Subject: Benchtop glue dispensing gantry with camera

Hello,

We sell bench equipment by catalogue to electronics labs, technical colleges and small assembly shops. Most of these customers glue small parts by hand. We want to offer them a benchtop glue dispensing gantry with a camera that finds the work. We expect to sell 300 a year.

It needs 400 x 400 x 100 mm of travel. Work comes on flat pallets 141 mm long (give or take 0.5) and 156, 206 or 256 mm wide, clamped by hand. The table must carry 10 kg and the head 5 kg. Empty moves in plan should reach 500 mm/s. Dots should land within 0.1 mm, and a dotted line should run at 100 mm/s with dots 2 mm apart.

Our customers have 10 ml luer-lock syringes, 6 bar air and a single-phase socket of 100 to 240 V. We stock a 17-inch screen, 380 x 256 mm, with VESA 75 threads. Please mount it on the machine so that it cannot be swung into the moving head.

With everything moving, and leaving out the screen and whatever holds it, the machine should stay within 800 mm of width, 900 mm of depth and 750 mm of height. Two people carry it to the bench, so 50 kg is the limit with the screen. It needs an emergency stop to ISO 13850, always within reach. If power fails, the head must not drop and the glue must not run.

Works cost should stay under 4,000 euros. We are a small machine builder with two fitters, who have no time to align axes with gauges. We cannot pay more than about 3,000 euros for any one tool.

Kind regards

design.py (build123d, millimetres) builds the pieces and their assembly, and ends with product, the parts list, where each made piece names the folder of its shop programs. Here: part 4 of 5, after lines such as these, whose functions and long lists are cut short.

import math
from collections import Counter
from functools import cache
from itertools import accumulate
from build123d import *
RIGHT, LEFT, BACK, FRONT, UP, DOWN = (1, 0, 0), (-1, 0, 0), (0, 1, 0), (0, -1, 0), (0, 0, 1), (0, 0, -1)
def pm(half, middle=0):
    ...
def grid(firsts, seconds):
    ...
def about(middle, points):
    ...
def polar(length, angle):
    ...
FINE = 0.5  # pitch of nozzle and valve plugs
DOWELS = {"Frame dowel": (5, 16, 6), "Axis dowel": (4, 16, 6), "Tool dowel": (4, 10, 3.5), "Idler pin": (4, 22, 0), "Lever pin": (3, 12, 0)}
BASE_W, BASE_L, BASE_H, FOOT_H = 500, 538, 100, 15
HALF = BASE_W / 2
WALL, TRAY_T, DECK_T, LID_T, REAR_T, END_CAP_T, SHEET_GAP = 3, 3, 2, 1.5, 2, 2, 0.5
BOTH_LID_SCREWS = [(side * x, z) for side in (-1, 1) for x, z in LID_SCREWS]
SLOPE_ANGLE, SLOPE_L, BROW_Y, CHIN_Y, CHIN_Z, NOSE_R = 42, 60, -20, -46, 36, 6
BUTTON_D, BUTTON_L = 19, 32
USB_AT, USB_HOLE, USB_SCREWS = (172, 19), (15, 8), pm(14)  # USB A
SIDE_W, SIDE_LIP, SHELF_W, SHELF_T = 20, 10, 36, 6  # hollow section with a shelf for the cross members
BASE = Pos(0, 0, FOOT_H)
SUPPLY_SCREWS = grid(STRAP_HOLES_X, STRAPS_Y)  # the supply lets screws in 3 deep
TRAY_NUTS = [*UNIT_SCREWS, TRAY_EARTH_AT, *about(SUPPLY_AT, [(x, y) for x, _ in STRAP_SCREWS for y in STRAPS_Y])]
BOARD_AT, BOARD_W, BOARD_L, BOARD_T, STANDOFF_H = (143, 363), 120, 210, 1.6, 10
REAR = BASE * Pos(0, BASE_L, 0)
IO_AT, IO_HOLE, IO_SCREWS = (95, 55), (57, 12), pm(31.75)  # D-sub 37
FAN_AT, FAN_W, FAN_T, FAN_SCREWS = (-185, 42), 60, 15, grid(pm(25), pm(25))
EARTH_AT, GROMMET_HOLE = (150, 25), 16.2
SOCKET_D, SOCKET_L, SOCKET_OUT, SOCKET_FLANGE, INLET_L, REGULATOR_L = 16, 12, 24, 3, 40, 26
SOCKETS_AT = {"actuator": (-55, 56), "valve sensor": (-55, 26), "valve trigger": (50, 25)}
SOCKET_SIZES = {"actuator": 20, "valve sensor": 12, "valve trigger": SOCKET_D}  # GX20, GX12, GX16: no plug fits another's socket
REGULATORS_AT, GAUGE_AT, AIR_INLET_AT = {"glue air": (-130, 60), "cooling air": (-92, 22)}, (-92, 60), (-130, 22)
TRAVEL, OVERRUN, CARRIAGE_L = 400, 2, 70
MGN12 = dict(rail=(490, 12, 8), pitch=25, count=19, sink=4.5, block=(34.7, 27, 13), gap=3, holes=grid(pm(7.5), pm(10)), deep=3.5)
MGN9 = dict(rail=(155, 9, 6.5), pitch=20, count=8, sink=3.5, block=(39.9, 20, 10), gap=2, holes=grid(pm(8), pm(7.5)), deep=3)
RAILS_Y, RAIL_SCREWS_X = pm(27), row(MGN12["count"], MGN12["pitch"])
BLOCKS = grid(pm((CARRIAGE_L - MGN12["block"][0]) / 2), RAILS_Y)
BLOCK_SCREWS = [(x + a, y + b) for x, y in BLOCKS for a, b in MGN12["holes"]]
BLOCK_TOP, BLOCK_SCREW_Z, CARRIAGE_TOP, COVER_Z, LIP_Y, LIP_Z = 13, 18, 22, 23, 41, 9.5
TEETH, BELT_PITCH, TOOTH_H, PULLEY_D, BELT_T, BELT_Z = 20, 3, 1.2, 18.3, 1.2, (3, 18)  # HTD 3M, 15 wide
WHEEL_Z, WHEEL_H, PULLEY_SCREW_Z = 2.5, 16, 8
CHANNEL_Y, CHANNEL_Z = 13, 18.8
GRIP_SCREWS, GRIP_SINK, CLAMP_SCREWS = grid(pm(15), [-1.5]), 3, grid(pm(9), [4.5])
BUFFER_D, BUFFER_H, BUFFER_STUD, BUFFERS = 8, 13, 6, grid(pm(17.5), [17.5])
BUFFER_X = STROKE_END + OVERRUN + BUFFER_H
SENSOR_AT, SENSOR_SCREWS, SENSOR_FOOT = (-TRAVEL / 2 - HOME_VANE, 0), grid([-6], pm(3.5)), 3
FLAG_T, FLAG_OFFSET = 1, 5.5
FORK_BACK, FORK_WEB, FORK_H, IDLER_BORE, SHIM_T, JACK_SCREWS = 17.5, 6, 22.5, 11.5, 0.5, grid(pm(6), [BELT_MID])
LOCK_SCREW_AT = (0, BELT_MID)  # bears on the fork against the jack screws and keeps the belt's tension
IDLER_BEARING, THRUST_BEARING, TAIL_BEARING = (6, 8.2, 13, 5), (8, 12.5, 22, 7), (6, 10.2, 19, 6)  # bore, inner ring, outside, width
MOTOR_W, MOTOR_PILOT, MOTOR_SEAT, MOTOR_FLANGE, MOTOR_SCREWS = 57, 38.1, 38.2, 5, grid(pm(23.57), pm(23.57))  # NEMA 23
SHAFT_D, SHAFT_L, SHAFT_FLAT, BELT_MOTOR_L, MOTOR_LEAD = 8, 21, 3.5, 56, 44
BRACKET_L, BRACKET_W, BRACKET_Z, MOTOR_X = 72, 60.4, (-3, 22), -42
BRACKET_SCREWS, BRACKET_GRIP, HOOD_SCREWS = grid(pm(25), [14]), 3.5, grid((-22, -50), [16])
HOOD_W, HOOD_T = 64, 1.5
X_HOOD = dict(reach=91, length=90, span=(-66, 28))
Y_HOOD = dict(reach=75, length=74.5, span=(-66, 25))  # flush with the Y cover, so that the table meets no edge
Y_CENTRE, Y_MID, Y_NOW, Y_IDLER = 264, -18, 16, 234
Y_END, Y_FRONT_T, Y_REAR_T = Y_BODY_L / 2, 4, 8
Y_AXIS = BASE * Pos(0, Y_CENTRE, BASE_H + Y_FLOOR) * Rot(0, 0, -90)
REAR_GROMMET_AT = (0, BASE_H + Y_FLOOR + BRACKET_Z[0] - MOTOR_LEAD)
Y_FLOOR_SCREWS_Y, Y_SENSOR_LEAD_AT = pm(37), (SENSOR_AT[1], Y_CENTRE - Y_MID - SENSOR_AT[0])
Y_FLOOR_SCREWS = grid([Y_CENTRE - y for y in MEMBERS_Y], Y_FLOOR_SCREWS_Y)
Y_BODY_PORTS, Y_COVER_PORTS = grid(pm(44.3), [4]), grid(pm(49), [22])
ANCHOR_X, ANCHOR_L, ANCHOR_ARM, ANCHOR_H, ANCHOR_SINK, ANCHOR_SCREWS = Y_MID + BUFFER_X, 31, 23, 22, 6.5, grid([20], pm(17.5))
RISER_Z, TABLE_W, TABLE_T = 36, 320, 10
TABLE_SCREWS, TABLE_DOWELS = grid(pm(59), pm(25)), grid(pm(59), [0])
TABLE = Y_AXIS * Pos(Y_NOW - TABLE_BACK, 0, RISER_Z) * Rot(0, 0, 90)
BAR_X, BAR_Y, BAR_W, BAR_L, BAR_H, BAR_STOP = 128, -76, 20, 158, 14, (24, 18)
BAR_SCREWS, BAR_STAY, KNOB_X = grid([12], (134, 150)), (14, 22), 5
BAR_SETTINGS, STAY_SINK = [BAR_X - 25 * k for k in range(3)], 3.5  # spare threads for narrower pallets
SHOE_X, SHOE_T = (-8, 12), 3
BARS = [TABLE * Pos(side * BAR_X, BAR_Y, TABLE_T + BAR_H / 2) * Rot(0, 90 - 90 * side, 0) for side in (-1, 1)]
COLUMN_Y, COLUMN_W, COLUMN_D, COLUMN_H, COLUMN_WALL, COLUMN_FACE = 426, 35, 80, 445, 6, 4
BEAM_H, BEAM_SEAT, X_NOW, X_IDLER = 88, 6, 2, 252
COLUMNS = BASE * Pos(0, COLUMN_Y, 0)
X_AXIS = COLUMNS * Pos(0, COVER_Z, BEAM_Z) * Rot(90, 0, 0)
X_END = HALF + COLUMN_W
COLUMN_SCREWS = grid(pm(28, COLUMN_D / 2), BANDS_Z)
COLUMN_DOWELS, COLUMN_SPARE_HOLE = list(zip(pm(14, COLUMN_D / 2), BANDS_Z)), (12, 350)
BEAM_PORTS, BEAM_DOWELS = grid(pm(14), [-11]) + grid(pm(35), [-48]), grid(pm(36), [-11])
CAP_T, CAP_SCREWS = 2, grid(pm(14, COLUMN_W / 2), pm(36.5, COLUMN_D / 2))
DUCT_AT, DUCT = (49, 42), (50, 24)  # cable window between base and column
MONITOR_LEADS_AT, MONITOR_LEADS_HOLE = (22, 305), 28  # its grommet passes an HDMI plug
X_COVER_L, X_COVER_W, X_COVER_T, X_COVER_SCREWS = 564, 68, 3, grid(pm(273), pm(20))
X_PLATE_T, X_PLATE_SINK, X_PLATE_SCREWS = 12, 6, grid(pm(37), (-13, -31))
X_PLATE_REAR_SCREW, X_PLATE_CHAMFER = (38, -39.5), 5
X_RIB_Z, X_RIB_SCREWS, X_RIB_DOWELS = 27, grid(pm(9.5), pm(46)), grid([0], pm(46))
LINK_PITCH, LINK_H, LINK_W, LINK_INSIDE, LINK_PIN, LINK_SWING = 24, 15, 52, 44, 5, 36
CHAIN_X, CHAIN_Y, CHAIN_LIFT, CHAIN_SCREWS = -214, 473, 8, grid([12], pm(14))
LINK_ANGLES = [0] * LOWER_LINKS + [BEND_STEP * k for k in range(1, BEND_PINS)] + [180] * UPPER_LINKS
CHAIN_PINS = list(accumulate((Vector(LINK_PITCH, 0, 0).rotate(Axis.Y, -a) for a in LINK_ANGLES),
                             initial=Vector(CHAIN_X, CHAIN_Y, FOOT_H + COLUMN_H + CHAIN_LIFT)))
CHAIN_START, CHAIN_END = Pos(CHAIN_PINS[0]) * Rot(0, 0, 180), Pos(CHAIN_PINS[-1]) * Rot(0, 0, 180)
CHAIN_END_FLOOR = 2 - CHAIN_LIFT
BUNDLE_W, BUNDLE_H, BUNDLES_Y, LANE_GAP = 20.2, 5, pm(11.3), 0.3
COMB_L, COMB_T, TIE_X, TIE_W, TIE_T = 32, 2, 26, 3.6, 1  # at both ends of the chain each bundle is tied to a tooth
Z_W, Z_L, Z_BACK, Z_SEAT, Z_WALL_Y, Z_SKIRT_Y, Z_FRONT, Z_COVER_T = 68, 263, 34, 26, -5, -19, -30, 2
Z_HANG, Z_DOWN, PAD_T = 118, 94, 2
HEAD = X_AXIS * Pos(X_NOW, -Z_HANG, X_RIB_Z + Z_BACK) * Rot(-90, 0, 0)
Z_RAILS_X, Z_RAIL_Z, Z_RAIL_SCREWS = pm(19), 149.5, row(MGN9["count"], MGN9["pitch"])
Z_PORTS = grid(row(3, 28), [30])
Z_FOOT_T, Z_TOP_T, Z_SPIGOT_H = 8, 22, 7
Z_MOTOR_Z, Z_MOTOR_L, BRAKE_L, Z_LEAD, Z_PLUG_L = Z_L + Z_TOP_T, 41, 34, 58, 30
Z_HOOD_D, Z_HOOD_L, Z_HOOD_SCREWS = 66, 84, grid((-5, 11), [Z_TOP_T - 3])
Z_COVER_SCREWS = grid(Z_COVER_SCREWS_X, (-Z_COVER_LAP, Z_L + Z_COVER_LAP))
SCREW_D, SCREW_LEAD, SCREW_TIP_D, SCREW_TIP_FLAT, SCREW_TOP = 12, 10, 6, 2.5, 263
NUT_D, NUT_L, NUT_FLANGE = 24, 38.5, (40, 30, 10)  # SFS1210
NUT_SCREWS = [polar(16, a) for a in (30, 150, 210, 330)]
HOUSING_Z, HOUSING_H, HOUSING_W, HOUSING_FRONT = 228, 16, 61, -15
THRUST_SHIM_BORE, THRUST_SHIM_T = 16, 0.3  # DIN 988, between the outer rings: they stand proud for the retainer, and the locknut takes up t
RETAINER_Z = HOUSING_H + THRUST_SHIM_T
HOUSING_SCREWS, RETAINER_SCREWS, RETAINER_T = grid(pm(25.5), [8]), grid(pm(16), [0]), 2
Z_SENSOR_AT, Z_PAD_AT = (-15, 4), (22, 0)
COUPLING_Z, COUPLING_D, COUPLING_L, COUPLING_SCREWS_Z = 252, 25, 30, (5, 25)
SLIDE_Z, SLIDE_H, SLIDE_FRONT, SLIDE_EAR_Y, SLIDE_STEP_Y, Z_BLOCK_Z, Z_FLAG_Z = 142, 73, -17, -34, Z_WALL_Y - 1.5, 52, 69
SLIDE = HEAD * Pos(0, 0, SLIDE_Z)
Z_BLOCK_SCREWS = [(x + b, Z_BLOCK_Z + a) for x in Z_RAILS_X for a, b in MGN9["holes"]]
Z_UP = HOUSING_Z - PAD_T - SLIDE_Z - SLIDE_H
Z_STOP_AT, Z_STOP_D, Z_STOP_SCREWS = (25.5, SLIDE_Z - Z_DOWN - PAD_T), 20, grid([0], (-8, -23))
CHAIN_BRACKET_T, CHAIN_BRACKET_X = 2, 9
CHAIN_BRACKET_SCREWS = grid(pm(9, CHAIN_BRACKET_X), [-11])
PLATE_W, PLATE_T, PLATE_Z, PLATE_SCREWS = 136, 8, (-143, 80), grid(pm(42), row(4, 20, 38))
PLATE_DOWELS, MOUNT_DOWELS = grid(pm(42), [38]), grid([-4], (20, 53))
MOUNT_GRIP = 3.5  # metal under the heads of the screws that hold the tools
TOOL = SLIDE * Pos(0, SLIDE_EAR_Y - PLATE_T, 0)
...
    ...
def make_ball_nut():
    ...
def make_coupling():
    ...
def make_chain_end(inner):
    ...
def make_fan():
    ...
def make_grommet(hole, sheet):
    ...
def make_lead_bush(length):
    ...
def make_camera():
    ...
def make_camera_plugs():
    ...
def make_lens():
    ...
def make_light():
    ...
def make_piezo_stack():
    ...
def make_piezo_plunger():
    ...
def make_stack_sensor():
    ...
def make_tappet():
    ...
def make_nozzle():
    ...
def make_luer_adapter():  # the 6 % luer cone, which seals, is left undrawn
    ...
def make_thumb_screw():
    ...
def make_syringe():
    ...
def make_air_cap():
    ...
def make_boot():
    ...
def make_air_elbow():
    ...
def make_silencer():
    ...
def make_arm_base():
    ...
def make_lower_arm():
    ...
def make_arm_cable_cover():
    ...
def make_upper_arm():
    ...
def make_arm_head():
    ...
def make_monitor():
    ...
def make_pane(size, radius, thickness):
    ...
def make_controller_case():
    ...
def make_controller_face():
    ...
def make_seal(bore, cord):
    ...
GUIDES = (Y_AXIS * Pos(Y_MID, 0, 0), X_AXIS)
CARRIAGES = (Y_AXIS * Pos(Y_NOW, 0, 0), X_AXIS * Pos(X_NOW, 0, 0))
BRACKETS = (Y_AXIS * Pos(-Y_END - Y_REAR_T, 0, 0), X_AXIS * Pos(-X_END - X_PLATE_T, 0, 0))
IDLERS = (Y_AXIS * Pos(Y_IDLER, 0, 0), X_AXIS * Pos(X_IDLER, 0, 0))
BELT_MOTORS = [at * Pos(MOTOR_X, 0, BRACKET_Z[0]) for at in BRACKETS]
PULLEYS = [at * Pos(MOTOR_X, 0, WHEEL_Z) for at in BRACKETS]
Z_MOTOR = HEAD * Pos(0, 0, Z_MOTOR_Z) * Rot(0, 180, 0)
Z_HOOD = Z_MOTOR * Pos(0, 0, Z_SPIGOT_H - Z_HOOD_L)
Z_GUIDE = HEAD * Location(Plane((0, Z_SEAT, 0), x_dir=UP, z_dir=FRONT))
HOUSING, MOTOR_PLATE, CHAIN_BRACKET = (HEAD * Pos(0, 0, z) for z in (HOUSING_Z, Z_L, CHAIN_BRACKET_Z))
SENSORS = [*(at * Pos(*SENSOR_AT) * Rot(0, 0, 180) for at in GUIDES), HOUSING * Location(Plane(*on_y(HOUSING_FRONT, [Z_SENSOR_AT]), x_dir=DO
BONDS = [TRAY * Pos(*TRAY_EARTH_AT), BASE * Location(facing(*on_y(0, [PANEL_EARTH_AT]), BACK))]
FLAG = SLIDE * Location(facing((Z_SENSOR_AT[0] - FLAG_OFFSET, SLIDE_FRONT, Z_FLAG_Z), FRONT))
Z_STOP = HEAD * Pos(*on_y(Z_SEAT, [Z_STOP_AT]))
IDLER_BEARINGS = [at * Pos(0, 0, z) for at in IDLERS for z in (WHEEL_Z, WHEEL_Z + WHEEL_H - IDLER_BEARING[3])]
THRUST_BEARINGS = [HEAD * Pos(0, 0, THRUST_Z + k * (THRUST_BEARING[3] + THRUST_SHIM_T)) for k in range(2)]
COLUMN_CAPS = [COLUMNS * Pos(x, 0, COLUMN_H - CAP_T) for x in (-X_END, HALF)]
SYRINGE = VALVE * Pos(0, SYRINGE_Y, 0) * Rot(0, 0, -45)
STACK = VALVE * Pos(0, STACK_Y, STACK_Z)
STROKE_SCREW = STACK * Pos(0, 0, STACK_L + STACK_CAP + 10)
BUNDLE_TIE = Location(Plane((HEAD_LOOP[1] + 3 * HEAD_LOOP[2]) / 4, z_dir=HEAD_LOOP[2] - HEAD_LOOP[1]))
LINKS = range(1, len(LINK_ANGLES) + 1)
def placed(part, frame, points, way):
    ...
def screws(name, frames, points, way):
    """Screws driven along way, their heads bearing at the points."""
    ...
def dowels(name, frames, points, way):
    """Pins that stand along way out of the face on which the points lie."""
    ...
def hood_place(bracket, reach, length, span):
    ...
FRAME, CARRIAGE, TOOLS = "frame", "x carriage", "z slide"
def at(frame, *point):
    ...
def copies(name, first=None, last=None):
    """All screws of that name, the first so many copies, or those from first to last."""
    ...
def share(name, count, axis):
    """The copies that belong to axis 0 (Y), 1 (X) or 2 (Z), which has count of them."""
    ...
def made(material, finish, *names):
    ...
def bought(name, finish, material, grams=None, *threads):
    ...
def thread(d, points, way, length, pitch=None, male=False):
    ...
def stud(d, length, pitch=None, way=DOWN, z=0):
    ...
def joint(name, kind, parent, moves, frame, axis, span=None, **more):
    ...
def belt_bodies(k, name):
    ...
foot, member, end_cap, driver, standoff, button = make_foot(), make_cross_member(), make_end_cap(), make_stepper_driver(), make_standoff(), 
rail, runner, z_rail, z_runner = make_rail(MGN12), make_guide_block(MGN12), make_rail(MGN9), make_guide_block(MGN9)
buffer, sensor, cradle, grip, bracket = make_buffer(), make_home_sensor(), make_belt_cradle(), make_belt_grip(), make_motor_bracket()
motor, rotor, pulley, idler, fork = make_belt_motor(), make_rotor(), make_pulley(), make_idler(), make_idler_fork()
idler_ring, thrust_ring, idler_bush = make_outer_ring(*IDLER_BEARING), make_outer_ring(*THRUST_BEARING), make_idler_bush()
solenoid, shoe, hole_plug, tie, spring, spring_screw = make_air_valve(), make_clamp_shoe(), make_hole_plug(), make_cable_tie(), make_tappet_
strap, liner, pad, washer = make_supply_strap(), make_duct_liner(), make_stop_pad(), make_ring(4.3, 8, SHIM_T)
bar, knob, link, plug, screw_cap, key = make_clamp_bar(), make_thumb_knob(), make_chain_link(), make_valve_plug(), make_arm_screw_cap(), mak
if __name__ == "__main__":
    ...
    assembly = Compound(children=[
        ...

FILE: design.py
        *placed(make_nut(SOCKET_D, 19, 3), REAR, on_y(0, [SOCKETS_AT["valve trigger"], GAUGE_AT, AIR_INLET_AT]), FRONT),  # Socket nut
        *placed(make_nut(SOCKET_D, 19, 3), REAR, on_y(REAR_T, REGULATORS_AT.values()), BACK),  # Socket nut
        *placed(make_fan(), REAR, on_y(0, [FAN_AT]), FRONT),  # Fan
        *screws("Fan screw", [REAR], on_y(REAR_T, about(FAN_AT, FAN_SCREWS)), FRONT),  # Fan screw
        *placed(make_nut(4, 7, 5), REAR, on_y(-FAN_T, about(FAN_AT, FAN_SCREWS)), FRONT),  # Fan nut
        *screws("Earth screw", [REAR], on_y(REAR_T, [EARTH_AT]), FRONT),  # Earth screw
        *placed(washer, REAR, on_y(0, [EARTH_AT]), FRONT),  # Toothed washer
        *[place * washer for place in BONDS],  # Toothed washer
        *placed(washer, REAR, on_y(REAR_T, BOTH_LID_SCREWS), BACK),  # Toothed washer
        *screws("Bonding screw", BONDS, [(0, 0, SHIM_T)], DOWN),  # Bonding screw
        *placed(make_nut(4, 7, 3.2), REAR, on_y(-SHIM_T, [EARTH_AT]), FRONT),  # Earth nut
        *placed(make_grommet(GROMMET_HOLE, REAR_T), REAR, on_y(0, [REAR_GROMMET_AT]), BACK),  # Rear grommet

        Y_AXIS * make_y_body(),  # Y body-1
        *screws("Y floor screw", [Y_AXIS], on_z(0, Y_FLOOR_SCREWS), DOWN),  # Y floor screw
        Y_AXIS * make_y_cover(),  # Y cover-1
        Y_AXIS * Pos(Y_END, 0, 0) * make_y_front_plate(),  # Y front plate-1
        BRACKETS[0] * make_y_rear_plate(),  # Y rear plate-1
        *screws("Y front screw", [Y_AXIS], on_x(Y_END + Y_FRONT_T, Y_BODY_PORTS), LEFT),  # Y front screw
        *screws("Y cover front screw", [Y_AXIS], on_x(Y_END + Y_FRONT_T, Y_COVER_PORTS), LEFT),  # Y cover front screw
        *screws("Y rear screw", BRACKETS[:1], on_x(0, Y_BODY_PORTS), RIGHT),  # Y rear screw
        *screws("Y cover rear screw", BRACKETS[:1], on_x(0, Y_COVER_PORTS), RIGHT),  # Y cover rear screw
        Y_AXIS * Pos(ANCHOR_X, 0, 0) * make_tension_anchor(),  # Tension anchor-1
        *screws("Anchor screw", [Y_AXIS * Pos(ANCHOR_X, 0, 0)], on_z(ANCHOR_H - ANCHOR_SINK, ANCHOR_SCREWS), DOWN),  # Anchor screw
        *screws("Y jack screw", [Y_AXIS], on_x(ANCHOR_X + ANCHOR_L, JACK_SCREWS), LEFT),  # Y jack screw
        *screws("Y lock screw", IDLERS[:1], on_x(FORK_BACK + 12, [LOCK_SCREW_AT]), LEFT),  # Y lock screw
        hood_place(BRACKETS[0], **Y_HOOD) * make_y_motor_cover(),  # Y motor cover-1
        hood_place(BRACKETS[0], **Y_HOOD) * make_y_motor_cover_wall(),  # Y motor cover wall-1
        CARRIAGES[0] * make_y_carriage(),  # Y carriage-1
        TABLE * make_table(),  # Table-1
        *screws("Table screw", [TABLE], on_z(TABLE_T - 5.5, TABLE_SCREWS), DOWN),  # Table screw
        *dowels("Tool dowel", [TABLE], on_z(0, TABLE_DOWELS), UP),  # Tool dowel
        *[place * bar for place in BARS],  # Clamp bar
        *screws("Bar screw", BARS[:1], on_z(-BAR_H / 2, BAR_SCREWS), UP),  # Bar screw
        *screws("Bar screw", BARS[1:], on_z(BAR_H / 2, BAR_SCREWS), DOWN),  # Bar screw
        *screws("Stay screw", [TABLE], on_z(TABLE_T + BAR_H - STAY_SINK, grid(pm(BAR_X + BAR_STAY[0]), [BAR_Y + BAR_STAY[1]])), DOWN),  # Stay screw
        *[c for place in BARS for c in placed(shoe, place, [(0, 0, 0)], FRONT)],  # Clamp shoe
        *[c for place in BARS for c in placed(knob, place, [(KNOB_X, -SHOE_T, 0)], FRONT)],  # Thumb knob
        *[c for place in BARS for c in placed(make_ring(2.5, 6, 3.5), place, [(KNOB_X, -SHOE_T - 16, 0)], FRONT)],  # Knob insert

        COLUMNS * Pos(-HALF, 0, 0) * make_left_column(),  # Left column-1
        COLUMNS * Pos(HALF, 0, 0) * make_right_column(),  # Right column-1
        *placed(make_grommet(MONITOR_LEADS_HOLE, COLUMN_WALL), COLUMNS, on_x(X_END, [MONITOR_LEADS_AT]), LEFT),  # Column grommet
        *[c for way in (LEFT, RIGHT) for c in placed(liner, COLUMNS, on_x(way[0] * (HALF - SIDE_W), [DUCT_AT]), way)],  # Duct liner
        *screws("Column screw", [COLUMNS], on_x(-HALF - COLUMN_WALL, COLUMN_SCREWS), RIGHT),  # Column screw
        *screws("Column screw", [COLUMNS], on_x(HALF + COLUMN_WALL, COLUMN_SCREWS), LEFT),  # Column screw
        *[c for way in (LEFT, RIGHT) for c in placed(hole_plug, COLUMNS, on_x(way[0] * X_END, COLUMN_SCREWS), way)],  # Hole plug
        *[c for way in (LEFT, RIGHT) for c in dowels("Frame dowel", [COLUMNS], on_x(way[0] * HALF, COLUMN_DOWELS), way)],  # Frame dowel
        *[c for way in (LEFT, RIGHT) for c in dowels("Frame dowel", [X_AXIS], on_x(way[0] * HALF, BEAM_DOWELS), way)],  # Frame dowel
        COLUMN_CAPS[0] * make_left_column_cap(),  # Left column cap-1
        COLUMN_CAPS[1] * make_right_column_cap(),  # Right column cap-1
        *screws("Column cap screw", COLUMN_CAPS, on_z(CAP_T, CAP_SCREWS), DOWN),  # Column cap screw
        X_AXIS * make_beam(),  # Beam-1
        BRACKETS[1] * make_x_motor_plate(),  # X motor plate-1
        *screws("X plate screw", BRACKETS[1:], on_x(X_PLATE_SINK, X_PLATE_SCREWS), RIGHT),  # X plate screw
        *screws("X plate rear screw", BRACKETS[1:], on_x(0, [X_PLATE_REAR_SCREW]), RIGHT),  # X plate rear screw
        *screws("Beam screw", [X_AXIS], on_x(-HALF - COLUMN_WALL, BEAM_PORTS), RIGHT),  # Beam screw
        *screws("Beam screw", [X_AXIS], on_x(HALF + COLUMN_WALL, BEAM_PORTS), LEFT),  # Beam screw
        X_AXIS * Pos(0, 0, COVER_Z) * make_x_cover(),  # X cover-1
        *screws("Cover screw", [X_AXIS], on_z(COVER_Z + X_COVER_T, X_COVER_SCREWS), DOWN),  # Cover screw
        X_AXIS * Pos(X_END, 0, 0) * make_x_end_plate(),  # X end plate-1
        *screws("X end screw", [X_AXIS], on_x(X_END + X_PLATE_T - X_PLATE_SINK, BRACKET_SCREWS), LEFT),  # X end screw
        *screws("X jack screw", [X_AXIS], on_x(X_END + X_PLATE_T - 8, JACK_SCREWS), LEFT),  # X jack screw
        *screws("X lock screw", IDLERS[1:], on_x(FORK_BACK + 25, [LOCK_SCREW_AT]), LEFT),  # X lock screw
        hood_place(BRACKETS[1], **X_HOOD) * make_x_motor_cover(),  # X motor cover-1
        hood_place(BRACKETS[1], **X_HOOD) * make_x_motor_cover_wall(),  # X motor cover wall-1
        CARRIAGES[1] * make_x_carriage(),  # X carriage-1

        *[place * Pos(0, y, 0) * rail for place in GUIDES for y in RAILS_Y],  # Guide rail
        *screws("Rail screw", GUIDES, on_z(MGN12["rail"][2] - MGN12["sink"], grid(RAIL_SCREWS_X, RAILS_Y)), DOWN),  # Rail screw
        *[place * Pos(*p) * runner for place in CARRIAGES for p in BLOCKS],  # Guide block
        *screws("Block screw", CARRIAGES, on_z(BLOCK_SCREW_Z, BLOCK_SCREWS), DOWN),  # Block screw
        *[place * cradle for place in CARRIAGES],  # Belt cradle
        *[place * grip for place in CARRIAGES],  # Belt grip
        *screws("Grip screw", CARRIAGES, on_z(CHANNEL_Z - GRIP_SINK, GRIP_SCREWS), DOWN),  # Grip screw
        *screws("Clamp screw", CARRIAGES, on_z(CARRIAGE_TOP, CLAMP_SCREWS), DOWN),  # Clamp screw
        *[place * bracket for place in BRACKETS],  # Motor bracket
        *screws("Bracket screw", BRACKETS, on_x(BRACKET_GRIP, BRACKET_SCREWS), LEFT),  # Bracket screw
        *[c for place in BRACKETS for way in (BACK, FRONT) for c in screws("Motor cover screw", [place], on_y(-way[1] * HOOD_W / 2, HOOD_SCREWS), way)],  # Motor cover screw
        *[place * motor for place in BELT_MOTORS],  # Belt motor
        *[place * rotor for place in BELT_MOTORS],  # Belt motor rotor
        *screws("Motor screw", [*BELT_MOTORS, Z_MOTOR], on_z(-MOTOR_FLANGE, MOTOR_SCREWS), UP),  # Motor screw
        *[place * pulley for place in PULLEYS],  # Pulley
        *screws("Pulley screw", PULLEYS, [(SHAFT_FLAT + 4, 0, PULLEY_SCREW_Z)], LEFT),  # Pulley screw
        BRACKETS[0] * Pos(MOTOR_X, 0, 0) * make_belt(Y_IDLER + Y_END + Y_REAR_T - MOTOR_X),  # Y belt-1
        BRACKETS[1] * Pos(MOTOR_X, 0, 0) * make_belt(X_IDLER + X_END + X_PLATE_T - MOTOR_X),  # X belt-1
        *[place * fork for place in IDLERS],  # Idler fork
        *[place * Pos(0, 0, WHEEL_Z) * idler for place in IDLERS],  # Idler
        *dowels("Idler pin", IDLERS, [(0, 0, FORK_H)], UP),  # Idler pin
        *[place * make_inner_ring(*IDLER_BEARING) for place in IDLER_BEARINGS],  # Idler bearing inner
        *[place * idler_ring for place in IDLER_BEARINGS],  # Idler bearing outer
        *[c for place in IDLERS for z, way in ((WHEEL_Z, UP), (WHEEL_Z + WHEEL_H, DOWN)) for c in placed(idler_bush, place, [(0, 0, z)], way)],  # Idler bush
        *[c for place in GUIDES for way in (RIGHT, LEFT) for c in placed(buffer, place, on_x(-way[0] * BUFFER_X, BUFFERS), way)],  # Buffer
        *[place * sensor for place in SENSORS],  # Home sensor
        *screws("Sensor screw", SENSORS, on_z(SENSOR_FOOT, SENSOR_SCREWS), DOWN),  # Sensor screw
        BASE * Pos(*Y_SENSOR_LEAD_AT, BASE_H - DECK_T) * make_lead_bush(6),  # Lead bush-1
        FLAG * make_home_flag(),  # Home flag-1
        *screws("Flag screw", [FLAG], [(0, 0, FLAG_T)], DOWN),  # Flag screw

        HEAD * make_z_body(),  # Z body-1
        *screws("Z body screw", [HEAD * Pos(0, 0, Z_HANG)], on_y(Z_SEAT + 5, X_RIB_SCREWS), BACK),  # Z body screw
        *dowels("Axis dowel", CARRIAGES[1:], on_z(X_RIB_Z, X_RIB_DOWELS), UP),  # Axis dowel
        *[Z_GUIDE * Pos(Z_RAIL_Z, y, 0) * z_rail for y in Z_RAILS_X],  # Z rail
        *screws("Rail screw", [Z_GUIDE * Pos(Z_RAIL_Z, 0, 0)], on_z(MGN9["rail"][2] - MGN9["sink"], grid(Z_RAIL_SCREWS, Z_RAILS_X)), DOWN),  # Rail screw
        *[Z_GUIDE * Pos(SLIDE_Z + Z_BLOCK_Z, y, 0) * z_runner for y in Z_RAILS_X],  # Z guide block
        SLIDE * make_z_carriage(),  # Z carriage-1
        *screws("Z block screw", [SLIDE], on_y(SLIDE_FRONT + 5.5, Z_BLOCK_SCREWS), BACK),  # Z block screw
        HEAD * make_ball_screw(),  # Ball screw-1
        SLIDE * make_ball_nut(),  # Ball nut-1
        *screws("Nut screw", [SLIDE], on_z(-NUT_FLANGE[2], NUT_SCREWS), UP),  # Nut screw
        HOUSING * make_bearing_block(),  # Bearing block-1
        *screws("Bearing block screw", [HOUSING], on_y(HOUSING_FRONT + 8, HOUSING_SCREWS), BACK),  # Bearing block screw
        *placed(make_lead_bush(48), HOUSING, on_y(Z_BACK, [Z_SENSOR_AT]), FRONT),  # Lead sleeve
        HOUSING * Pos(*Z_PAD_AT) * pad,  # Stop pad-1
        Z_STOP * make_z_stop(),  # Z stop-1
        *screws("Z stop screw", [Z_STOP], on_y(-Z_STOP_D, Z_STOP_SCREWS), BACK),  # Z stop screw
        Z_STOP * Pos(0, 5 - Z_STOP_D, 0) * Rot(180, 0, 0) * pad,  # Stop pad-2
        *[place * make_inner_ring(*THRUST_BEARING) for place in THRUST_BEARINGS],  # Thrust bearing inner
        *[place * thrust_ring for place in THRUST_BEARINGS],  # Thrust bearing outer
        THRUST_BEARINGS[0] * Pos(0, 0, THRUST_BEARING[3]) * make_ring(THRUST_SHIM_BORE, THRUST_BEARING[2], THRUST_SHIM_T),  # Thrust shim-1
        HOUSING * Pos(0, 0, RETAINER_Z) * make_bearing_retainer(),  # Bearing retainer-1
        *screws("Retainer screw", [HOUSING], on_z(RETAINER_Z + RETAINER_T, RETAINER_SCREWS), DOWN),  # Retainer screw
        HOUSING * Pos(0, 0, RETAINER_Z) * make_locknut(),  # Locknut-1
        HEAD * Pos(0, 0, -Z_FOOT_T) * make_z_foot_plate(),  # Z foot plate-1
        *screws("Z foot screw", [HEAD], on_z(3.5 - Z_FOOT_T, Z_PORTS), UP),  # Z foot screw
        HEAD * Pos(0, 0, -TAIL_BEARING[3]) * make_inner_ring(*TAIL_BEARING),  # Tail bearing inner-1
        HEAD * Pos(0, 0, -TAIL_BEARING[3]) * make_outer_ring(*TAIL_BEARING),  # Tail bearing outer-1
        MOTOR_PLATE * make_z_motor_plate(),  # Z motor plate-1
        *screws("Z top screw", [MOTOR_PLATE], on_z(Z_TOP_T - Z_SPIGOT_H - 3, Z_PORTS), DOWN),  # Z top screw
        Z_MOTOR * make_z_motor(),  # Z motor-1
        Z_MOTOR * Rot(0, 0, -90) * rotor,  # Z motor rotor-1
        HEAD * Pos(0, 0, COUPLING_Z) * make_coupling(),  # Coupling-1
        *screws("Coupling screw", [HEAD * Pos(0, 0, COUPLING_Z)], [(0, -8 - flat, z) for flat, z in zip((SCREW_TIP_FLAT, SHAFT_FLAT), COUPLING_SCREWS_Z)], BACK),  # Coupling screw
        HEAD * make_z_cover(),  # Z cover-1
        *screws("Cover screw", [HEAD], on_y(Z_FRONT - Z_COVER_T, Z_COVER_SCREWS), BACK),  # Cover screw
        Z_HOOD * make_z_motor_cover(),  # Z motor cover-1
        Z_HOOD * make_z_motor_cover_wall(),  # Z motor cover wall-1
        *[c for way in (RIGHT, LEFT) for c in screws("Motor cover screw", [MOTOR_PLATE], on_x(-way[0] * HOOD_W / 2, Z_HOOD_SCREWS), way)],  # Motor cover screw
        *placed(make_motor_plug(), Z_MOTOR, [(0, MOTOR_W / 2, -Z_LEAD)], BACK),  # Z motor plug

        CHAIN_BRACKET * make_chain_bracket(),  # Chain bracket-1
        *screws("Chain bracket screw", [CHAIN_BRACKET], on_y(Z_BACK + CHAIN_BRACKET_T, CHAIN_BRACKET_SCREWS), FRONT),  # Chain bracket screw
        CHAIN_START * make_chain_end(inner=True),  # Chain fixed end-1
        *[Pos(p) * Rot(0, -a, 0) * link for p, a in zip(CHAIN_PINS, LINK_ANGLES)],  # Chain link
        CHAIN_END * make_chain_end(inner=False),  # Chain moving end-1
        *screws("Chain screw", [CHAIN_START, CHAIN_END], on_z(CHAIN_END_FLOOR, CHAIN_SCREWS), DOWN),  # Chain screw
        *[place * Pos(TIE_X, y, 0) * tie for place in (CHAIN_START, CHAIN_END) for y in BUNDLES_Y],  # Cable tie
        BUNDLE_TIE * make_ring(18, 18 + 2 * TIE_T, TIE_W),  # Bundle tie-1
        *placed(make_clinch_nut(3), CHAIN_END, on_z(-CHAIN_LIFT - CHAIN_BRACKET_T, CHAIN_SCREWS), DOWN),  # Chain nut

        TOOL * make_tool_plate(),  # Tool plate-1
        *screws("Tool plate screw", [TOOL], on_y(5.2, PLATE_SCREWS), BACK),  # Tool plate screw
        *dowels("Tool dowel", [TOOL], on_y(PLATE_T, PLATE_DOWELS), FRONT),  # Tool dowel
        *dowels("Tool dowel", [VALVE_MOUNT], on_y(0, MOUNT_DOWELS), FRONT),  # Tool dowel
        CAMERA_MOUNT * make_camera_key(),  # Camera key-1
        CAMERA_MOUNT * make_camera_bracket(),  # Camera bracket-1
        *screws("Mount screw", [CAMERA_MOUNT], on_y(-MOUNT_GRIP, [CAMERA_CLAMP_AT]), BACK),  # Mount screw
        *screws("Camera screw", [CAMERA_MOUNT], on_y(-3.5, CAMERA_SCREWS), FRONT),  # Camera screw
        CAMERA * make_camera(),  # Camera-1
        CAMERA * Pos(0, 0, CAMERA_W) * make_camera_plugs(),  # Camera plugs-1
        CAMERA * make_lens(),  # Lens-1
        CAMERA * Pos(0, 0, -16) * make_ring(C_MOUNT[0], 28, 2),  # Lens ring-1
        LIGHT_MOUNT * make_light_bracket(),  # Light bracket-1
        *screws("Mount screw", [LIGHT_MOUNT], on_y(-MOUNT_GRIP, LIGHT_CLAMPS), BACK),  # Mount screw
        *screws("Light screw", [LIGHT_MOUNT], on_y(-3.5, LIGHT_SCREWS), FRONT),  # Light screw
        LIGHT_MOUNT * Pos(0, -LIGHT_BRACKET_T, 0) * make_light(),  # Light-1
        VALVE_MOUNT * make_valve_mount(),  # Valve mount-1
        *screws("Mount screw", [VALVE_MOUNT], on_y(-MOUNT_GRIP, MOUNT_SCREWS), BACK),  # Mount screw
        *screws("Valve screw", [VALVE_MOUNT], on_y(-VALVE_SINK, VALVE_SCREWS), FRONT),  # Valve screw

        VALVE * make_valve_body(),  # Valve body-1
        *placed(make_valve_cover(), VALVE, [(VALVE_W / 2 - VALVE_COVER_T, 0, 0)], RIGHT),  # Valve cover
        *screws("Valve cover screw", [VALVE], on_x(VALVE_W / 2, VALVE_COVER_SCREWS), LEFT),  # Valve cover screw
        *screws("Valve earth screw", [VALVE], on_z(VALVE_H, [VALVE_EARTH_AT]), DOWN),  # Valve earth screw
        VALVE * Pos(*VALVE_LEADS_AT, POCKET_Z[1]) * make_ring(2.4, 3.2, VALVE_H - POCKET_Z[1]),  # Valve lead sleeve-1
        VALVE * Pos(0, 0, VALVE_H) * make_valve_cap(),  # Valve cap-1
        *screws("Valve cap screw", [VALVE], on_z(VALVE_H + VALVE_CAP_H - VALVE_CAP_SEAT, VALVE_CAP_SCREWS), DOWN),  # Valve cap screw
        STROKE_SCREW * make_screw("ISO4026 M5x10"),  # Stroke screw-1
        *placed(make_screw("ISO4026 M3x5"), VALVE, [(0, STACK_Y + 7.5, STROKE_LOCK_Z)], BACK),  # Stroke lock screw
        VALVE * Pos(*VALVE_PLUGS["actuator"], VALVE_H + VALVE_CAP_H) * plug,  # Valve plug-1
        VALVE * Pos(*VALVE_PLUGS["valve sensor"], VALVE_H + VALVE_CAP_H) * plug,  # Sensor plug-1
        VALVE * Pos(*VALVE_PLUGS["actuator"], VALVE_H + VALVE_CAP_H + VALVE_PLUG_H) * make_boot(),  # Actuator boot-1
        VALVE * Pos(*VALVE_PLUGS["valve sensor"], VALVE_H + VALVE_CAP_H + VALVE_PLUG_H) * make_boot(),  # Sensor boot-1
        STACK * make_piezo_stack(),  # Piezo actuator-1
        STACK * make_piezo_plunger(),  # Piezo plunger-1
        STACK * make_stack_sensor(),  # Stack sensor-1
        *dowels("Lever pin", [VALVE], [(-VALVE_W / 2, PIVOT_Y, PIVOT_Z)], LEFT),  # Lever pin
        VALVE * make_valve_lever(),  # Valve lever-1
        VALVE * make_tappet(),  # Tappet-1
        *[VALVE * Pos(*foot) * spring for foot in SPRING_FEET.values()],  # Tappet spring
        *[VALVE * Pos(*foot) * Pos(0, 0, SPRING_L) * spring_screw for foot in SPRING_FEET.values()],  # Spring screw
        VALVE * Pos(0, 0, -SLEEVE_SUNK) * make_guide_sleeve(),  # Guide sleeve-1
        VALVE * Pos(0, 0, -SLEEVE_SUNK - SEAL_POCKET[1] / 2) * make_seal(TAPPET_D, 1),  # Tappet seal-1
        VALVE * make_feed_block(),  # Feed block-1
        *screws("Feed screw", [VALVE], on_z(3.2 - FEED_T, FEED_SCREWS), UP),  # Feed screw
        *screws("Bore plug", [VALVE], [(0, FEED_FRONT - SHIM_T, FEED_Z)], BACK),  # Bore plug
        *placed(make_ring(4.1, 6.5, NOZZLE_SEAL_T), VALVE, [(0, FEED_FRONT - (SHIM_T + NOZZLE_SEAL_T) / 2, FEED_Z)], BACK),  # Plug washer
        VALVE * Pos(0, 0, -FEED_T) * make_nozzle(),  # Nozzle-1
        VALVE * Pos(0, 0, -FEED_T - (SHIM_T + NOZZLE_SEAL_T) / 2) * make_ring(NOZZLE_D + 0.1, 8, NOZZLE_SEAL_T),  # Nozzle washer-1
        VALVE * Pos(0, SYRINGE_Y, 0) * make_luer_adapter(),  # Luer adapter-1
        VALVE * Pos(0, SYRINGE_Y, ADAPTER_GROOVE[1] / 2) * make_seal(5, 1),  # Adapter seal-1
        *placed(make_thumb_screw(), VALVE, [(0, SYRINGE_Y - ADAPTER_D / 2 - 10, THUMB_Z)], FRONT),  # Thumb screw
        SYRINGE * make_syringe(),  # Syringe-1
        SYRINGE * Pos(0, 0, SYRINGE_TOP) * make_air_cap(),  # Air cap-1
        SYRINGE * Pos(0, 0, SYRINGE_TOP + AIR_SEAL_Z) * make_seal(13, 1.5),  # Air cap seal-1
        VALVE * Pos(VALVE_W / 2, *ELBOW_AT) * make_air_elbow(),  # Air elbow-1
        *placed(make_silencer(), VALVE, on_x(VALVE_W / 2, [SILENCER_AT]), RIGHT),  # Silencer

        ARM_BASE * make_arm_base(),  # Arm base-1
        *screws("Arm screw", [ARM_BASE], on_x(ARM_SEAT, grid([0], ARM_SCREWS_Z)), LEFT),  # Arm screw
        *[ARM_BASE * place * screw_cap for place in ARM_CAPS],  # Arm screw cap

        LOWER_ARM * Pos(0, 0, -ARM_WASHER[2]) * make_ring(*ARM_WASHER),  # Arm washer-1
        LOWER_ARM * make_lower_arm(),  # Lower arm-1
        LOWER_ARM * make_arm_cable_cover(),  # Arm cable cover-1
        UPPER_ARM * make_upper_arm(),  # Upper arm-1
        ARM_HEAD * make_arm_head(),  # Arm head-1
        MONITOR * make_monitor(),  # Monitor-1
        MONITOR * Pos(0, 4, SCREEN_Z) * make_pane([side - 2 for side in SCREEN], 0.5, 1),  # Monitor screen-1
        *screws("VESA screw", [MONITOR], on_y(MONITOR_T + VESA_T, VESA_SCREWS), FRONT),  # VESA screw

        CONTROLLER * make_controller_case(),  # Controller case-1
        CONTROLLER * make_controller_face(),  # Controller face-1
        *placed(make_ring(8, 11, CONTROLLER_PLUG_L), CONTROLLER, on_y(CONTROLLER_L, [CONTROLLER_PLUGS["valve sensor"]]), BACK),  # Controller boot
        CONTROLLER * Pos(0, 0, 89) * make_pane((60, 15), 1, 0.6),  # Controller display-1
        *[CONTROLLER * Pos(x, 0, z) * key for x, z in KEYS if (x, z) not in ARROW_KEYS],  # Controller key
        *[CONTROLLER * Pos(x, 0, z) * key for x, z in ARROW_KEYS],  # Controller arrow key
    ])

    WHITE, BARE, BLACK, BLACK_PLASTIC = "#dfdee6 paint", "aluminium", "black paint", "black plastic"
    MOTOR, Z_DRIVE = "stepper motor NEMA 23, 57 x 56, 1.2 N m, 3 A", "stepper motor NEMA 23, 57 x 41, 0.6 N m, 4 A, with spring brake 24 V 4 W and M12 socket"
    BALL_SCREW, PIEZO = "ball screw SFS1210, 269 long, ends machined", "piezo stack actuator 7 x 7 x 36 with end pieces, 38 um free, 1850 N blocked, 120 V"
    ARM, SCREEN_UNIT = "wall monitor arm with three friction pivots and rotation stops, VESA 75", "17-inch LCD monitor 12 V 15 W"
    CAMERA_UNIT, LENS = "USB 3 camera 29 x 29, 5 megapixels, C-mount, with plugs", "C-mount lens 25 mm"
    BOX, KNOB = "piezo valve controller with keypad, 24 V 60 W in, 120 V power supply out", "thumb knob M4 x 16"
    VALVE_LEAD, SENSOR_LEAD = (f"push-pull socket M7 x 0.5 with plug and bend relief, {poles}" for poles in ("3 poles, 250 V, key A", "6 poles, key G"))
    STOP, SWITCH, BARREL = "emergency stop switch 19 mm, twist release, two break contacts, 5 A", "rocker switch KCD4, two-pole, 250 V 16 A", "syringe 10 ml, luer lock, with air adapter"
    OUT = Vector(0, *polar(1, 90 + SLOPE_ANGLE))
    Y_WAYS, X_WAYS = (Vector(FRONT), Vector(UP)), (Vector(RIGHT), Vector(FRONT))
    Y_RANGE, X_RANGE, Z_RANGE = pm(TRAVEL / 2 + OVERRUN, Y_NOW - Y_MID), pm(TRAVEL / 2 + OVERRUN, -X_NOW), (-Z_DOWN, Z_UP)
    BELT_RATIO = 360 / (TEETH * BELT_PITCH)
    Z_RAIL_FIXINGS = copies("Rail screw")[-2 * MGN9["count"]:]
    DOWELLED = {"Left side-1": copies("Frame dowel", 2), "Right side-1": copies("Frame dowel", 3, 4), "Beam-1": copies("Frame dowel", 5, 8),
                "Cross member-1": [*copies("Axis dowel", 2), "Axis dowel-5"], "Cross member-3": [*copies("Axis dowel", 3, 4), "Axis dowel-6"], "X carriage-1": copies("Axis dowel", 7, 8),
                "Y carriage-1": copies("Tool dowel", 2), "Z carriage-1": copies("Tool dowel", 3, 4), "Tool plate-1": [*copies("Tool dowel", 5, 6), "Camera key-1"], "Valve body-1": ["Lever pin-1"]}
    CONTROLLER_PARTS = ["Controller case-1", "Controller boot-1", "Controller face-1", "Controller display-1", *copies("Controller key", 8), *copies("Controller arrow key", 4)]
    CLINCHED = {"Tray-1": copies("Tray nut", len(TRAY_NUTS)) + copies("Foot nut", 4), "Rear panel-1": copies("Inlet nut", 2), "Chain bracket-1": copies("Chain nut", 2),
                "Left lid-1": share("Lid nut", 2, 0), "Right lid-1": share("Lid nut", 2, 1)}
    CARRIED = {
        "y": ["Y carriage-1", "Table-1", *copies("Table screw"), *copies("Clamp bar", 2), *copies("Bar screw"), *copies("Stay screw"), *copies("Thumb knob", 2),
              *copies("Knob insert", 2), *copies("Clamp shoe", 2), *DOWELLED["Y carriage-1"]],
        "x": ["X carriage-1", "Z body-1", *copies("Z body screw"), *copies("Z rail", 2), *Z_RAIL_FIXINGS, "Z stop-1", *copies("Z stop screw"), "Home sensor-3", "Lead sleeve-1",
              *share("Sensor screw", 2, 2), "Bearing block-1", *copies("Bearing block screw"), *copies("Stop pad", 2), *copies("Thrust bearing outer", 2), "Thrust shim-1", "Bearing retainer-1",
              *copies("Retainer screw"), "Z foot plate-1", *copies("Z foot screw"), "Tail bearing outer-1", "Z motor plate-1", *copies("Z top screw"), "Z motor-1",
              *share("Motor screw", 4, 2), "Z cover-1", *copies("Cover screw", 5, 8), "Z motor cover-1", "Z motor cover wall-1", *share("Motor cover screw", 4, 2), "Z motor plug-1",
              "Chain bracket-1", *copies("Chain bracket screw"), "Chain moving end-1", *copies("Chain screw", 3, 4), *copies("Chain nut", 2), *copies("Cable tie", 3, 4),
              "Bundle tie-1", *DOWELLED["X carriage-1"]],
    }

    product = {
        "name": "Benchtop vision glue dispensing gantry",
        "yearly": 300,
        "pieces": {
            **made("aluminium 6063-T6", WHITE, "Front panel", "Left side", "Right side", "Left column", "Right column", "Beam", "X cover", "Y body", "Y cover", "Z body", "Z cover"),
            **made("aluminium 6061-T6", BARE, "X carriage", "Y carriage", "Motor bracket", "Belt cradle", "Belt grip"),
            **made("aluminium 6061-T6", BARE, "Cross member", "Y front plate", "Y rear plate", "Tension anchor", "Idler", "Idler fork", "Table", "X motor plate", "X end plate", "Z foot plate",
                   "Z motor plate", "Bearing block", "Z stop", "Z carriage", "Tool plate", "Camera bracket", "Light bracket"),
            **made("aluminium 6061-T6", BLACK, "Valve mount", "Valve cap"),
            **made("aluminium 5052-H32", WHITE, "End cap", "Left column cap", "Right column cap", "X motor cover", "Y motor cover", "Z motor cover",
                   "X motor cover wall", "Y motor cover wall", "Z motor cover wall"),
            **made("steel DC01", WHITE, "Deck strip", "Left lid", "Right lid", "Rear panel"),
            **made("steel DC01", "zinc steel", "Tray", "Supply strap", "Bearing retainer", "Home flag"),
            **made("steel DC01", BLACK, "Chain bracket"),
            **made("aluminium 5052-H32", BLACK, "Clamp shoe"),
            **made("acetal (POM)", "white plastic", "Clamp bar"),
            **made("stainless steel 303", "stainless steel", "Feed block"),
            **made("stainless steel 420", "stainless steel", "Valve body", "Valve lever"),
            **made("phosphor bronze", "bronze", "Guide sleeve", "Idler bush"),
            **made("stainless steel 304", "stainless steel", "Tappet spring", "Valve cover"),
            **made("FR4", "green plastic", "Motion board"),
            **{name: {"bought": size} for name, size in SCREWS.items()},
            **{name: {"bought": SCREWS[name], "finish": "blackened steel"} for name in ("End cap screw", "Column screw", "Y front screw", "Y cover front screw", "Cover screw")},
            **{f"{name} bearing {ring}": {"bought": f"BEARING {size}"} for name, size in (("Idler", 686), ("Thrust", 608), ("Tail", 626)) for ring in ("inner", "outer")},
            **{name: {"bought": f"ISO2338 {d}x{length}"} for name, (d, length, _) in DOWELS.items()},
            "Lever pin": bought("hardened dowel pin ISO 8734, 3 x 12", "steel", "hardened steel"), "Camera key": bought("parallel key DIN 6885 A, 5 x 5 x 32", "steel", "steel"),
            "Earth nut": {"bought": "ISO4032 M4"}, "Fan nut": {"bought": "ISO10511 M4"},
            **{f"{name} nut": {"bought": f"CLINCH M{d}"} for name, d in (("Tray", 4), ("Foot", 5), ("Lid", 4), ("Inlet", 3), ("Chain", 3))},
            "Locknut": bought("ball screw locknut M8 x 1 with brass-tipped set screw", "blackened steel", "steel", None, thread(THRUST_BEARING[0], [(0, 0, 0)], UP, 6.5, 1)),
            "Thrust shim": bought("shim ring DIN 988, 16 x 22 x 0.3", "steel", "steel"),
            "Nozzle washer": bought("sealing washer 6 x 8 x 0.6", "white plastic", "PTFE"), "Plug washer": bought("sealing washer 4 x 6.5 x 0.6", "white plastic", "PTFE"),
            "Valve lead sleeve": bought("insulating cable sleeve 2.4 x 0.4, cut to 7", "white plastic", "silicone"),
            "Lead sleeve": bought("flanged cable sleeve 6.3 x 48", "black rubber", "silicone"), "Duct liner": bought("oval sleeve grommet 50 x 24", "black rubber", "rubber"),
            "Stop pad": {"bought": "FOOT 8x2"}, "Tappet seal": {"bought": "ORING 2x1", "material": "rubber FKM"}, "Adapter seal": {"bought": "ORING 5x1", "material": "rubber FKM"},
            "Cable tie": bought("cable tie 3.6 x 100", BLACK_PLASTIC, "PA6"), "Hole plug": bought("snap-in hole plug 10.5", BLACK_PLASTIC, "LDPE"),
            "Bundle tie": bought("cable tie 3.6 x 100, white", "white plastic", "PA6"), "Toothed washer": bought("toothed lock washer 4.3 x 8", "zinc steel", "steel"),
            "Guide rail": bought("linear guide MGN12C, 490 long", "steel", "steel", 318),
            "Guide block": bought("linear guide MGN12C, 490 long", "steel", "steel", 34, thread(3, on_z(BLOCK_TOP, MGN12["holes"]), DOWN, MGN12["deep"] + 0.5)),
            "Z rail": bought("linear guide MGN9H, 155 long", "steel", "steel", 59),
            "Z guide block": bought("linear guide MGN9H, 155 long", "steel", "steel", 26, thread(3, on_z(MGN9["block"][2], MGN9["holes"]), DOWN, MGN9["deep"] + 0.5)),
            "Belt motor": bought(MOTOR, BLACK, "steel", 560), "Belt motor rotor": bought(MOTOR, "steel", "steel", 140),
            "Z motor": bought(Z_DRIVE, BLACK, "steel", 700, thread(12, [(0, MOTOR_W / 2, -Z_LEAD)], FRONT, 8, 1)), "Z motor rotor": bought(Z_DRIVE, "steel", "steel", 120),
            "Z motor plug": bought("cable plug M12 x 1, keyed, 6 poles, 6 A", BLACK_PLASTIC, "PA6", 15, stud(12, 6, 1)),
            "Pulley": bought("timing pulley HTD 3M, 20 teeth, bore 8", BARE, "aluminium", None, thread(3, [(SHAFT_D / 2, 0, PULLEY_SCREW_Z)], RIGHT, 4)),
            "Y belt": bought("timing belt HTD 3M 15, steel cords, cut to 1164", "black rubber", "TPU"),
            "X belt": bought("timing belt HTD 3M 15, steel cords, cut to 1242", "black rubber", "TPU"),
            "Ball screw": bought(BALL_SCREW, "steel", "steel", 200, stud(THRUST_BEARING[0], 8, 1, z=COUPLING_Z - 1)), "Ball nut": bought(BALL_SCREW, "steel", "steel", 160),
            "Coupling": bought("beam coupling 25 x 30, relieved, bores 6 and 8", BARE, "aluminium", None, thread(4, on_y(-COUPLING_D / 2, grid([0], COUPLING_SCREWS_Z)), BACK, 8.5)),
            "Buffer": bought("rubber buffer 8 x 13 with stud M3 x 6", "black rubber", "rubber", None, stud(3, BUFFER_STUD)),
            "Foot": bought("screw-on rubber foot 30 x 15 with steel washer", "black rubber", "rubber"),
            "Home sensor": bought("slot photo sensor 24 V NPN, 5 mm gap", BLACK_PLASTIC, "PBT"),
            **{name: bought("drag chain 12 x 44, pitch 24, R40, ends with strain relief teeth", BLACK_PLASTIC, "PA6") for name in ("Chain link", "Chain fixed end", "Chain moving end")},
            "Thumb knob": bought(KNOB, BLACK_PLASTIC, "PA6", 5, stud(4, 16)), "Knob insert": bought(KNOB, "zinc steel", "steel"),
            "Power supply": bought("enclosed power supply 100-240 V in, 24 V 350 W", "zinc steel", "aluminium", 760, thread(4, on_z(0, SUPPLY_SCREWS), UP, 5)),
            "Computer": bought("fanless box computer 24 V 40 W with 12 V monitor outlet", BLACK, "aluminium", 1000),
            "Stepper driver": bought("stepper driver DM556, 20-50 V, 5.6 A", BLACK, "aluminium", 280),
            "Air solenoid": bought("3/2 solenoid air valve 24 V 2 W", BARE, "aluminium", 55),
            "Standoff": bought("hexagon standoff M3 x 10, male and female", "brass", "brass", None, stud(3, 5), thread(3, [(0, 0, STANDOFF_H)], DOWN, 6)),
            "Push button": bought("metal push button 19 mm, two-pole, 24 V 2 A", "stainless steel", "stainless steel", 20, stud(BUTTON_D, 16, 1)),
            "Stop switch": bought(STOP, "stainless steel", "stainless steel", 28, stud(BUTTON_D, 16, 1)), "Stop mushroom": bought(STOP, "#b5121b paint", "aluminium", 12),
            "Button nut": bought("panel nut M19 x 1", "nickel", "brass", None, thread(BUTTON_D, [(0, 0, 0)], UP, 3, 1)),
            "Mains switch": bought(SWITCH, BLACK_PLASTIC, "PA6"), "Mains rocker": bought(SWITCH, "#c8181e plastic", "PC"),
            "USB socket": bought("panel USB A socket", "nickel", "PVC", None, thread(3, on_y(0, grid(USB_SCREWS, [0])), BACK, 8)),
            "Mains inlet": bought("IEC C14 mains inlet with filter and 4 A fuse, 250 V", BLACK_PLASTIC, "PA6", 55),
            "IO socket": bought("D-sub 37 socket with M3 nuts", "nickel", "steel", 25, thread(3, on_y(0, grid(IO_SCREWS, [0])), BACK, SOCKET_FLANGE)),
            **{piece: bought(f"round panel connector GX{SOCKET_SIZES[name]} with plug, {poles}", "nickel", "zinc", grams, stud(SOCKET_SIZES[name], SOCKET_L, 1))
               for piece, name, poles, grams in (("Round socket", "valve trigger", "4 poles, 5 A", 22), ("Actuator socket", "actuator", "3 poles, 250 V", 34),
                                                 ("Sensor socket", "valve sensor", "6 poles", 12))},
            "Air inlet": bought("bulkhead push-in fitting 6 mm, M16 x 1", "nickel", "brass", 25, stud(SOCKET_D, SOCKET_L, 1)),
            "Air regulator": bought("panel air regulator 0-7 bar", "dark grey plastic", "aluminium", 60, stud(SOCKET_D, 10, 1, UP)),
            "Glue regulator": bought("precision panel air regulator 0.1-6 bar, relieving", "dark grey plastic", "aluminium", 90, stud(SOCKET_D, 10, 1, UP)),
            "Pressure gauge": bought("digital pressure gauge 0-10 bar, 24 V, output 1-5 V", BLACK_PLASTIC, "PBT", 45, stud(SOCKET_D, SOCKET_L, 1)),
            "Air filter": bought("in-line air filter 5 um with 6 mm stem", "clear", "PC", 15), "Air branch": bought("plug-in Y fitting, 6 mm stem, two 4 mm ports", BLACK_PLASTIC, "PBT"),
            **{piece: bought(f"panel nut M{SOCKET_SIZES[name]} x 1", "nickel", "brass", None, thread(SOCKET_SIZES[name], [(0, 0, 0)], UP, 3, 1))
               for piece, name in (("Socket nut", "valve trigger"), ("Actuator socket nut", "actuator"), ("Sensor socket nut", "valve sensor"))},
            "Fan": bought("fan 60 x 15, 24 V 2 W", BLACK_PLASTIC, "PBT", 30),
            "Rear grommet": bought("grommet 16 x 2", "black rubber", "rubber"),
            "Column grommet": bought("grommet 28 x 6", "black rubber", "rubber"), "Lead bush": bought("push-in cable bush 6.3 x 6", "black rubber", "rubber"),
            "Camera": bought(CAMERA_UNIT, "#24395c paint", "aluminium", 50, thread(3, on_y(CAMERA_W / 2, CAMERA_SCREWS), FRONT, 4.5), thread(C_MOUNT[0], [(0, 0, 0)], UP, 6, C_MOUNT[1])),
            "Camera plugs": bought(CAMERA_UNIT, BLACK_PLASTIC, "PVC"),
            "Lens": bought(LENS, BLACK, "aluminium", 70, stud(C_MOUNT[0], 4, C_MOUNT[1], UP)), "Lens ring": bought(LENS, "chrome", "aluminium"),
            "Light": bought("coaxial LED light 24 V 3 W", BLACK, "aluminium", 160, thread(3, on_y(0, LIGHT_SCREWS), FRONT, 5)),
            "Piezo actuator": bought(PIEZO, "dark grey plastic", "ceramic", 14), "Piezo plunger": bought(PIEZO, "steel", "hardened steel"),
            "Stack sensor": bought("strain gauge bridge with Pt1000 temperature sensor", "#c98a2b plastic", "polyimide", 0.1),
            "Stroke screw": bought("fine adjusting set screw M5 x 0.25 x 10", "stainless steel", "stainless steel", None, stud(5, 10, STROKE_PITCH)),
            "Stroke lock screw": bought("set screw M3 x 5 with brass tip", "blackened steel", "steel", None, stud(3, 5)),
            "Spring screw": bought("set screw with dog point DIN 915, M4 x 35", "blackened steel", "steel", None, stud(4, 33, way=UP)),
            "Tappet": bought("carbide jet tappet 2 x 31.5 with ball end", "steel", "tungsten carbide"),
            "Nozzle": bought("jet nozzle 0.3 with carbide cone seat, M6 x 0.5", "stainless steel", "stainless steel", None, stud(NOZZLE_D, 3, FINE, UP)),
            "Luer adapter": bought("luer lock adapter M5 with O-ring groove", "#dccdb4 plastic", "PEEK", None, stud(5, 3), stud(LUER[0], 8, LUER[1], z=26)),
            "Thumb screw": bought("knurled thumb screw M3 x 10", "stainless steel", "stainless steel", None, stud(3, 10)),
            "Syringe": bought(BARREL, "#d3dbe8 plastic", "PP", None, thread(LUER[0], [(0, 0, 20)], UP, 6, LUER[1])), "Air cap": bought(BARREL, "#169a55 plastic", "acetal (POM)"),
            "Air cap seal": bought(BARREL, "#b3202c plastic", "silicone"),
            **{name: bought(unit, "chrome", "brass", 8, stud(VALVE_PLUG_D, VALVE_CAP_ROOF, FINE)) for name, unit in (("Valve plug", VALVE_LEAD), ("Sensor plug", SENSOR_LEAD))},
            "Actuator boot": bought(VALVE_LEAD, "#eac637 plastic", "TPU"), "Sensor boot": bought(SENSOR_LEAD, "#b3202c plastic", "TPU"),
            "Air elbow": bought("swivel push-in elbow M5, 4 mm, with throttle", "nickel", "brass", None, stud(5, 3.5, way=LEFT)),
            "Silencer": bought("exhaust silencer M5", "nickel", "brass", None, stud(5, 3.5)),
            **{name: bought(ARM, "#c9ccd6 paint", "aluminium", grams) for name, grams in (("Arm base", 220), ("Lower arm", 380), ("Upper arm", 520), ("Arm head", 180))},
            "Arm screw cap": bought("push-on screw cap M6", BLACK_PLASTIC, "LDPE"),
            "Arm washer": bought(ARM, BLACK_PLASTIC, "acetal (POM)"), "Arm cable cover": bought(ARM, BLACK_PLASTIC, "ABS"),
            "Monitor": bought(SCREEN_UNIT, "#1d1d21 plastic", "ABS", 2100, thread(4, on_y(MONITOR_T, VESA_SCREWS), FRONT, 9)),
            "Monitor screen": bought(SCREEN_UNIT, "#0b0b0d plastic", "glass", 190),
            "Controller case": bought(BOX, BLACK, "aluminium", 1700), "Controller face": bought(BOX, "#9fd3df paint", "aluminium"),
            "Controller display": bought(BOX, "#23262a plastic", "acrylic"), "Controller key": bought(BOX, "#e6dfb4 plastic", "PET"),
            "Controller arrow key": bought(BOX, "#2c6cb8 plastic", "PET"), "Controller boot": bought(BOX, "#b3202c plastic", "TPU"),
        },
        "bodies": {
            FRAME: [], **belt_bodies(0, "y"), **belt_bodies(1, "x"),
            TOOLS: ["Z carriage-1", *copies("Z guide block", 2), *copies("Z block screw"), "Ball nut-1", *copies("Nut screw"), "Home flag-1", "Flag screw-1", "Tool plate-1",
                    *copies("Tool plate screw"), *copies("Mount screw"), "Camera bracket-1", *copies("Camera screw"), "Camera-1", "Camera plugs-1", "Lens-1", "Lens ring-1",
                    "Light bracket-1", *copies("Light screw"), "Light-1", "Valve mount-1", *copies("Valve screw"), "Valve body-1", "Valve cap-1", *copies("Valve cap screw"),
                    "Valve plug-1", "Sensor plug-1", "Actuator boot-1", "Sensor boot-1", *copies("Tappet spring", 2), *copies("Spring screw", 2),
                    "Valve cover-1", *copies("Valve cover screw"), "Valve earth screw-1", "Lever pin-1", "Guide sleeve-1", "Tappet seal-1", "Feed block-1",
                    *DOWELLED["Z carriage-1"], *DOWELLED["Tool plate-1"], "Adapter seal-1", "Air cap seal-1", "Plug washer-1", "Valve lead sleeve-1",
                    *copies("Feed screw"), "Stroke screw-1", "Stroke lock screw-1", "Bore plug-1", "Nozzle-1", "Nozzle washer-1",
                    "Luer adapter-1", "Thumb screw-1", "Syringe-1", "Air cap-1", "Air elbow-1", "Silencer-1"],
            "z rotor": ["Ball screw-1", *copies("Thrust bearing inner", 2), "Tail bearing inner-1", "Locknut-1", "Coupling-1", *copies("Coupling screw"), "Z motor rotor-1"],
            "tappet": ["Tappet-1"], "lever": ["Valve lever-1"], "stack": ["Piezo actuator-1", "Stack sensor-1"], "stack end": ["Piezo plunger-1"],
            "lower arm": ["Lower arm-1", "Arm cable cover-1"], "upper arm": ["Upper arm-1"], "monitor": ["Arm head-1", "Monitor-1", "Monitor screen-1", *copies("VESA screw")],
            **{f"link {k}": [f"Chain link-{k}"] for k in LINKS},
        },
        "joins": [
            ["Mains switch-1", "Front panel-1", "snap"], ["Stop pad-1", "Bearing block-1", "glue"], ["Stop pad-2", "Z stop-1", "glue"],
            ["Tail bearing inner-1", "Ball screw-1", "press"],  # a k5 journal, drawn at its nominal size
            ["Lead sleeve-1", "Z body-1", "press"], ["Duct liner-1", "Left side-1", "press"], ["Duct liner-2", "Right side-1", "press"],
            *[[piece, host, "press"] for host, pieces in (CLINCHED | DOWELLED).items() for piece in pieces],
            *[[f"{axis} motor cover wall-1", f"{axis} motor cover-1", "weld"] for axis in "XYZ"],
            ["Lead bush-1", "Y body-1", "press"], ["Valve lead sleeve-1", "Valve body-1", "press"],
            ["Stack sensor-1", "Piezo actuator-1", "glue"], ["Air filter-1", "Air inlet-1", "press"], ["Air branch-1", "Air inlet-1", "press"],
            *[[plug, f"{side} column-1", "snap"] for k, side in enumerate(("Left", "Right")) for plug in share("Hole plug", 4, k)],
            *[[tie, f"Chain {end} end-1", "tie"] for k, end in enumerate(("fixed", "moving")) for tie in share("Cable tie", 2, k)],
            *[[f"Idler pin-{k}", f"Idler fork-{k}", "press"] for k in (1, 2)],
            *[[f"Idler bearing outer-{k}", f"Idler-{(k + 1) // 2}", "press"] for k in (1, 2, 3, 4)],
            *[[f"Idler bush-{k}", f"Idler bearing inner-{k}", "press"] for k in (1, 2, 3, 4)],
            *[[f"Arm screw cap-{k}", f"Arm screw-{k}", "press"] for k in (1, 2)],
        ],
        "joints": [
            joint("y", "slide", FRAME, "y carriage", CARRIAGES[0], BACK, Y_RANGE),
            joint("x", "slide", FRAME, CARRIAGE, CARRIAGES[1], RIGHT, X_RANGE),
            joint("z", "slide", CARRIAGE, TOOLS, SLIDE, UP, Z_RANGE),
            joint("jet", "hinge", TOOLS, "lever", VALVE * Pos(0, PIVOT_Y, PIVOT_Z), LEFT, (0, JET_OPEN)),
            joint("tappet", "slide", TOOLS, "tappet", VALVE, UP, (0, LIFT)),
            joint("stack rock", "hinge", TOOLS, "stack", STACK * Pos(0, 0, STACK_L + STACK_CAP), RIGHT, (0, STACK_ROCK)), joint("stack", "slide", "stack", "stack end", STACK, DOWN, (0, STACK_STROKE)),
            joint("y rotor", "hinge", FRAME, "y rotor", BELT_MOTORS[0], UP), joint("y idler", "hinge", FRAME, "y idler", IDLERS[0], UP),
            joint("x rotor", "hinge", FRAME, "x rotor", BELT_MOTORS[1], FRONT), joint("x idler", "hinge", FRAME, "x idler", IDLERS[1], FRONT),
            joint("z rotor", "hinge", CARRIAGE, "z rotor", Z_MOTOR, UP),
            joint("arm swing", "hinge", FRAME, "lower arm", LOWER_ARM, UP, SWING_RANGE, holds_by=["Arm base-1", "Lower arm-1"]),
            joint("arm elbow", "hinge", "lower arm", "upper arm", UPPER_ARM, UP, ELBOW_RANGE, holds_by=["Lower arm-1", "Upper arm-1"]),
            joint("monitor swivel", "hinge", "upper arm", "monitor", ARM_HEAD, UP, (-35, 45), holds_by=["Upper arm-1", "Arm head-1"]),  # at -41 its edge meets the lower arm
            *[joint(f"chain {k}", "hinge", f"link {k - 1}" if k > 1 else FRAME, f"link {k}", Pos(p), FRONT, (before - angle, before - angle + LINK_SWING), limp=True)
              for k, p, before, angle in zip(LINKS, CHAIN_PINS, [0, *LINK_ANGLES], LINK_ANGLES)],
        ],
        "loops": [{"between": [f"link {LINKS[-1]}", CARRIAGE], "at": list(CHAIN_PINS[-1]), "axis": list(BACK)},
                  {"between": ["stack end", "lever"], "at": list(at(VALVE, 0, STACK_Y, RIB_Z)), "axis": list(RIGHT)}],
        "followers": [{"joint": "tappet", "between": ["Tappet-1", "Valve lever-1"], "toward": -1}],
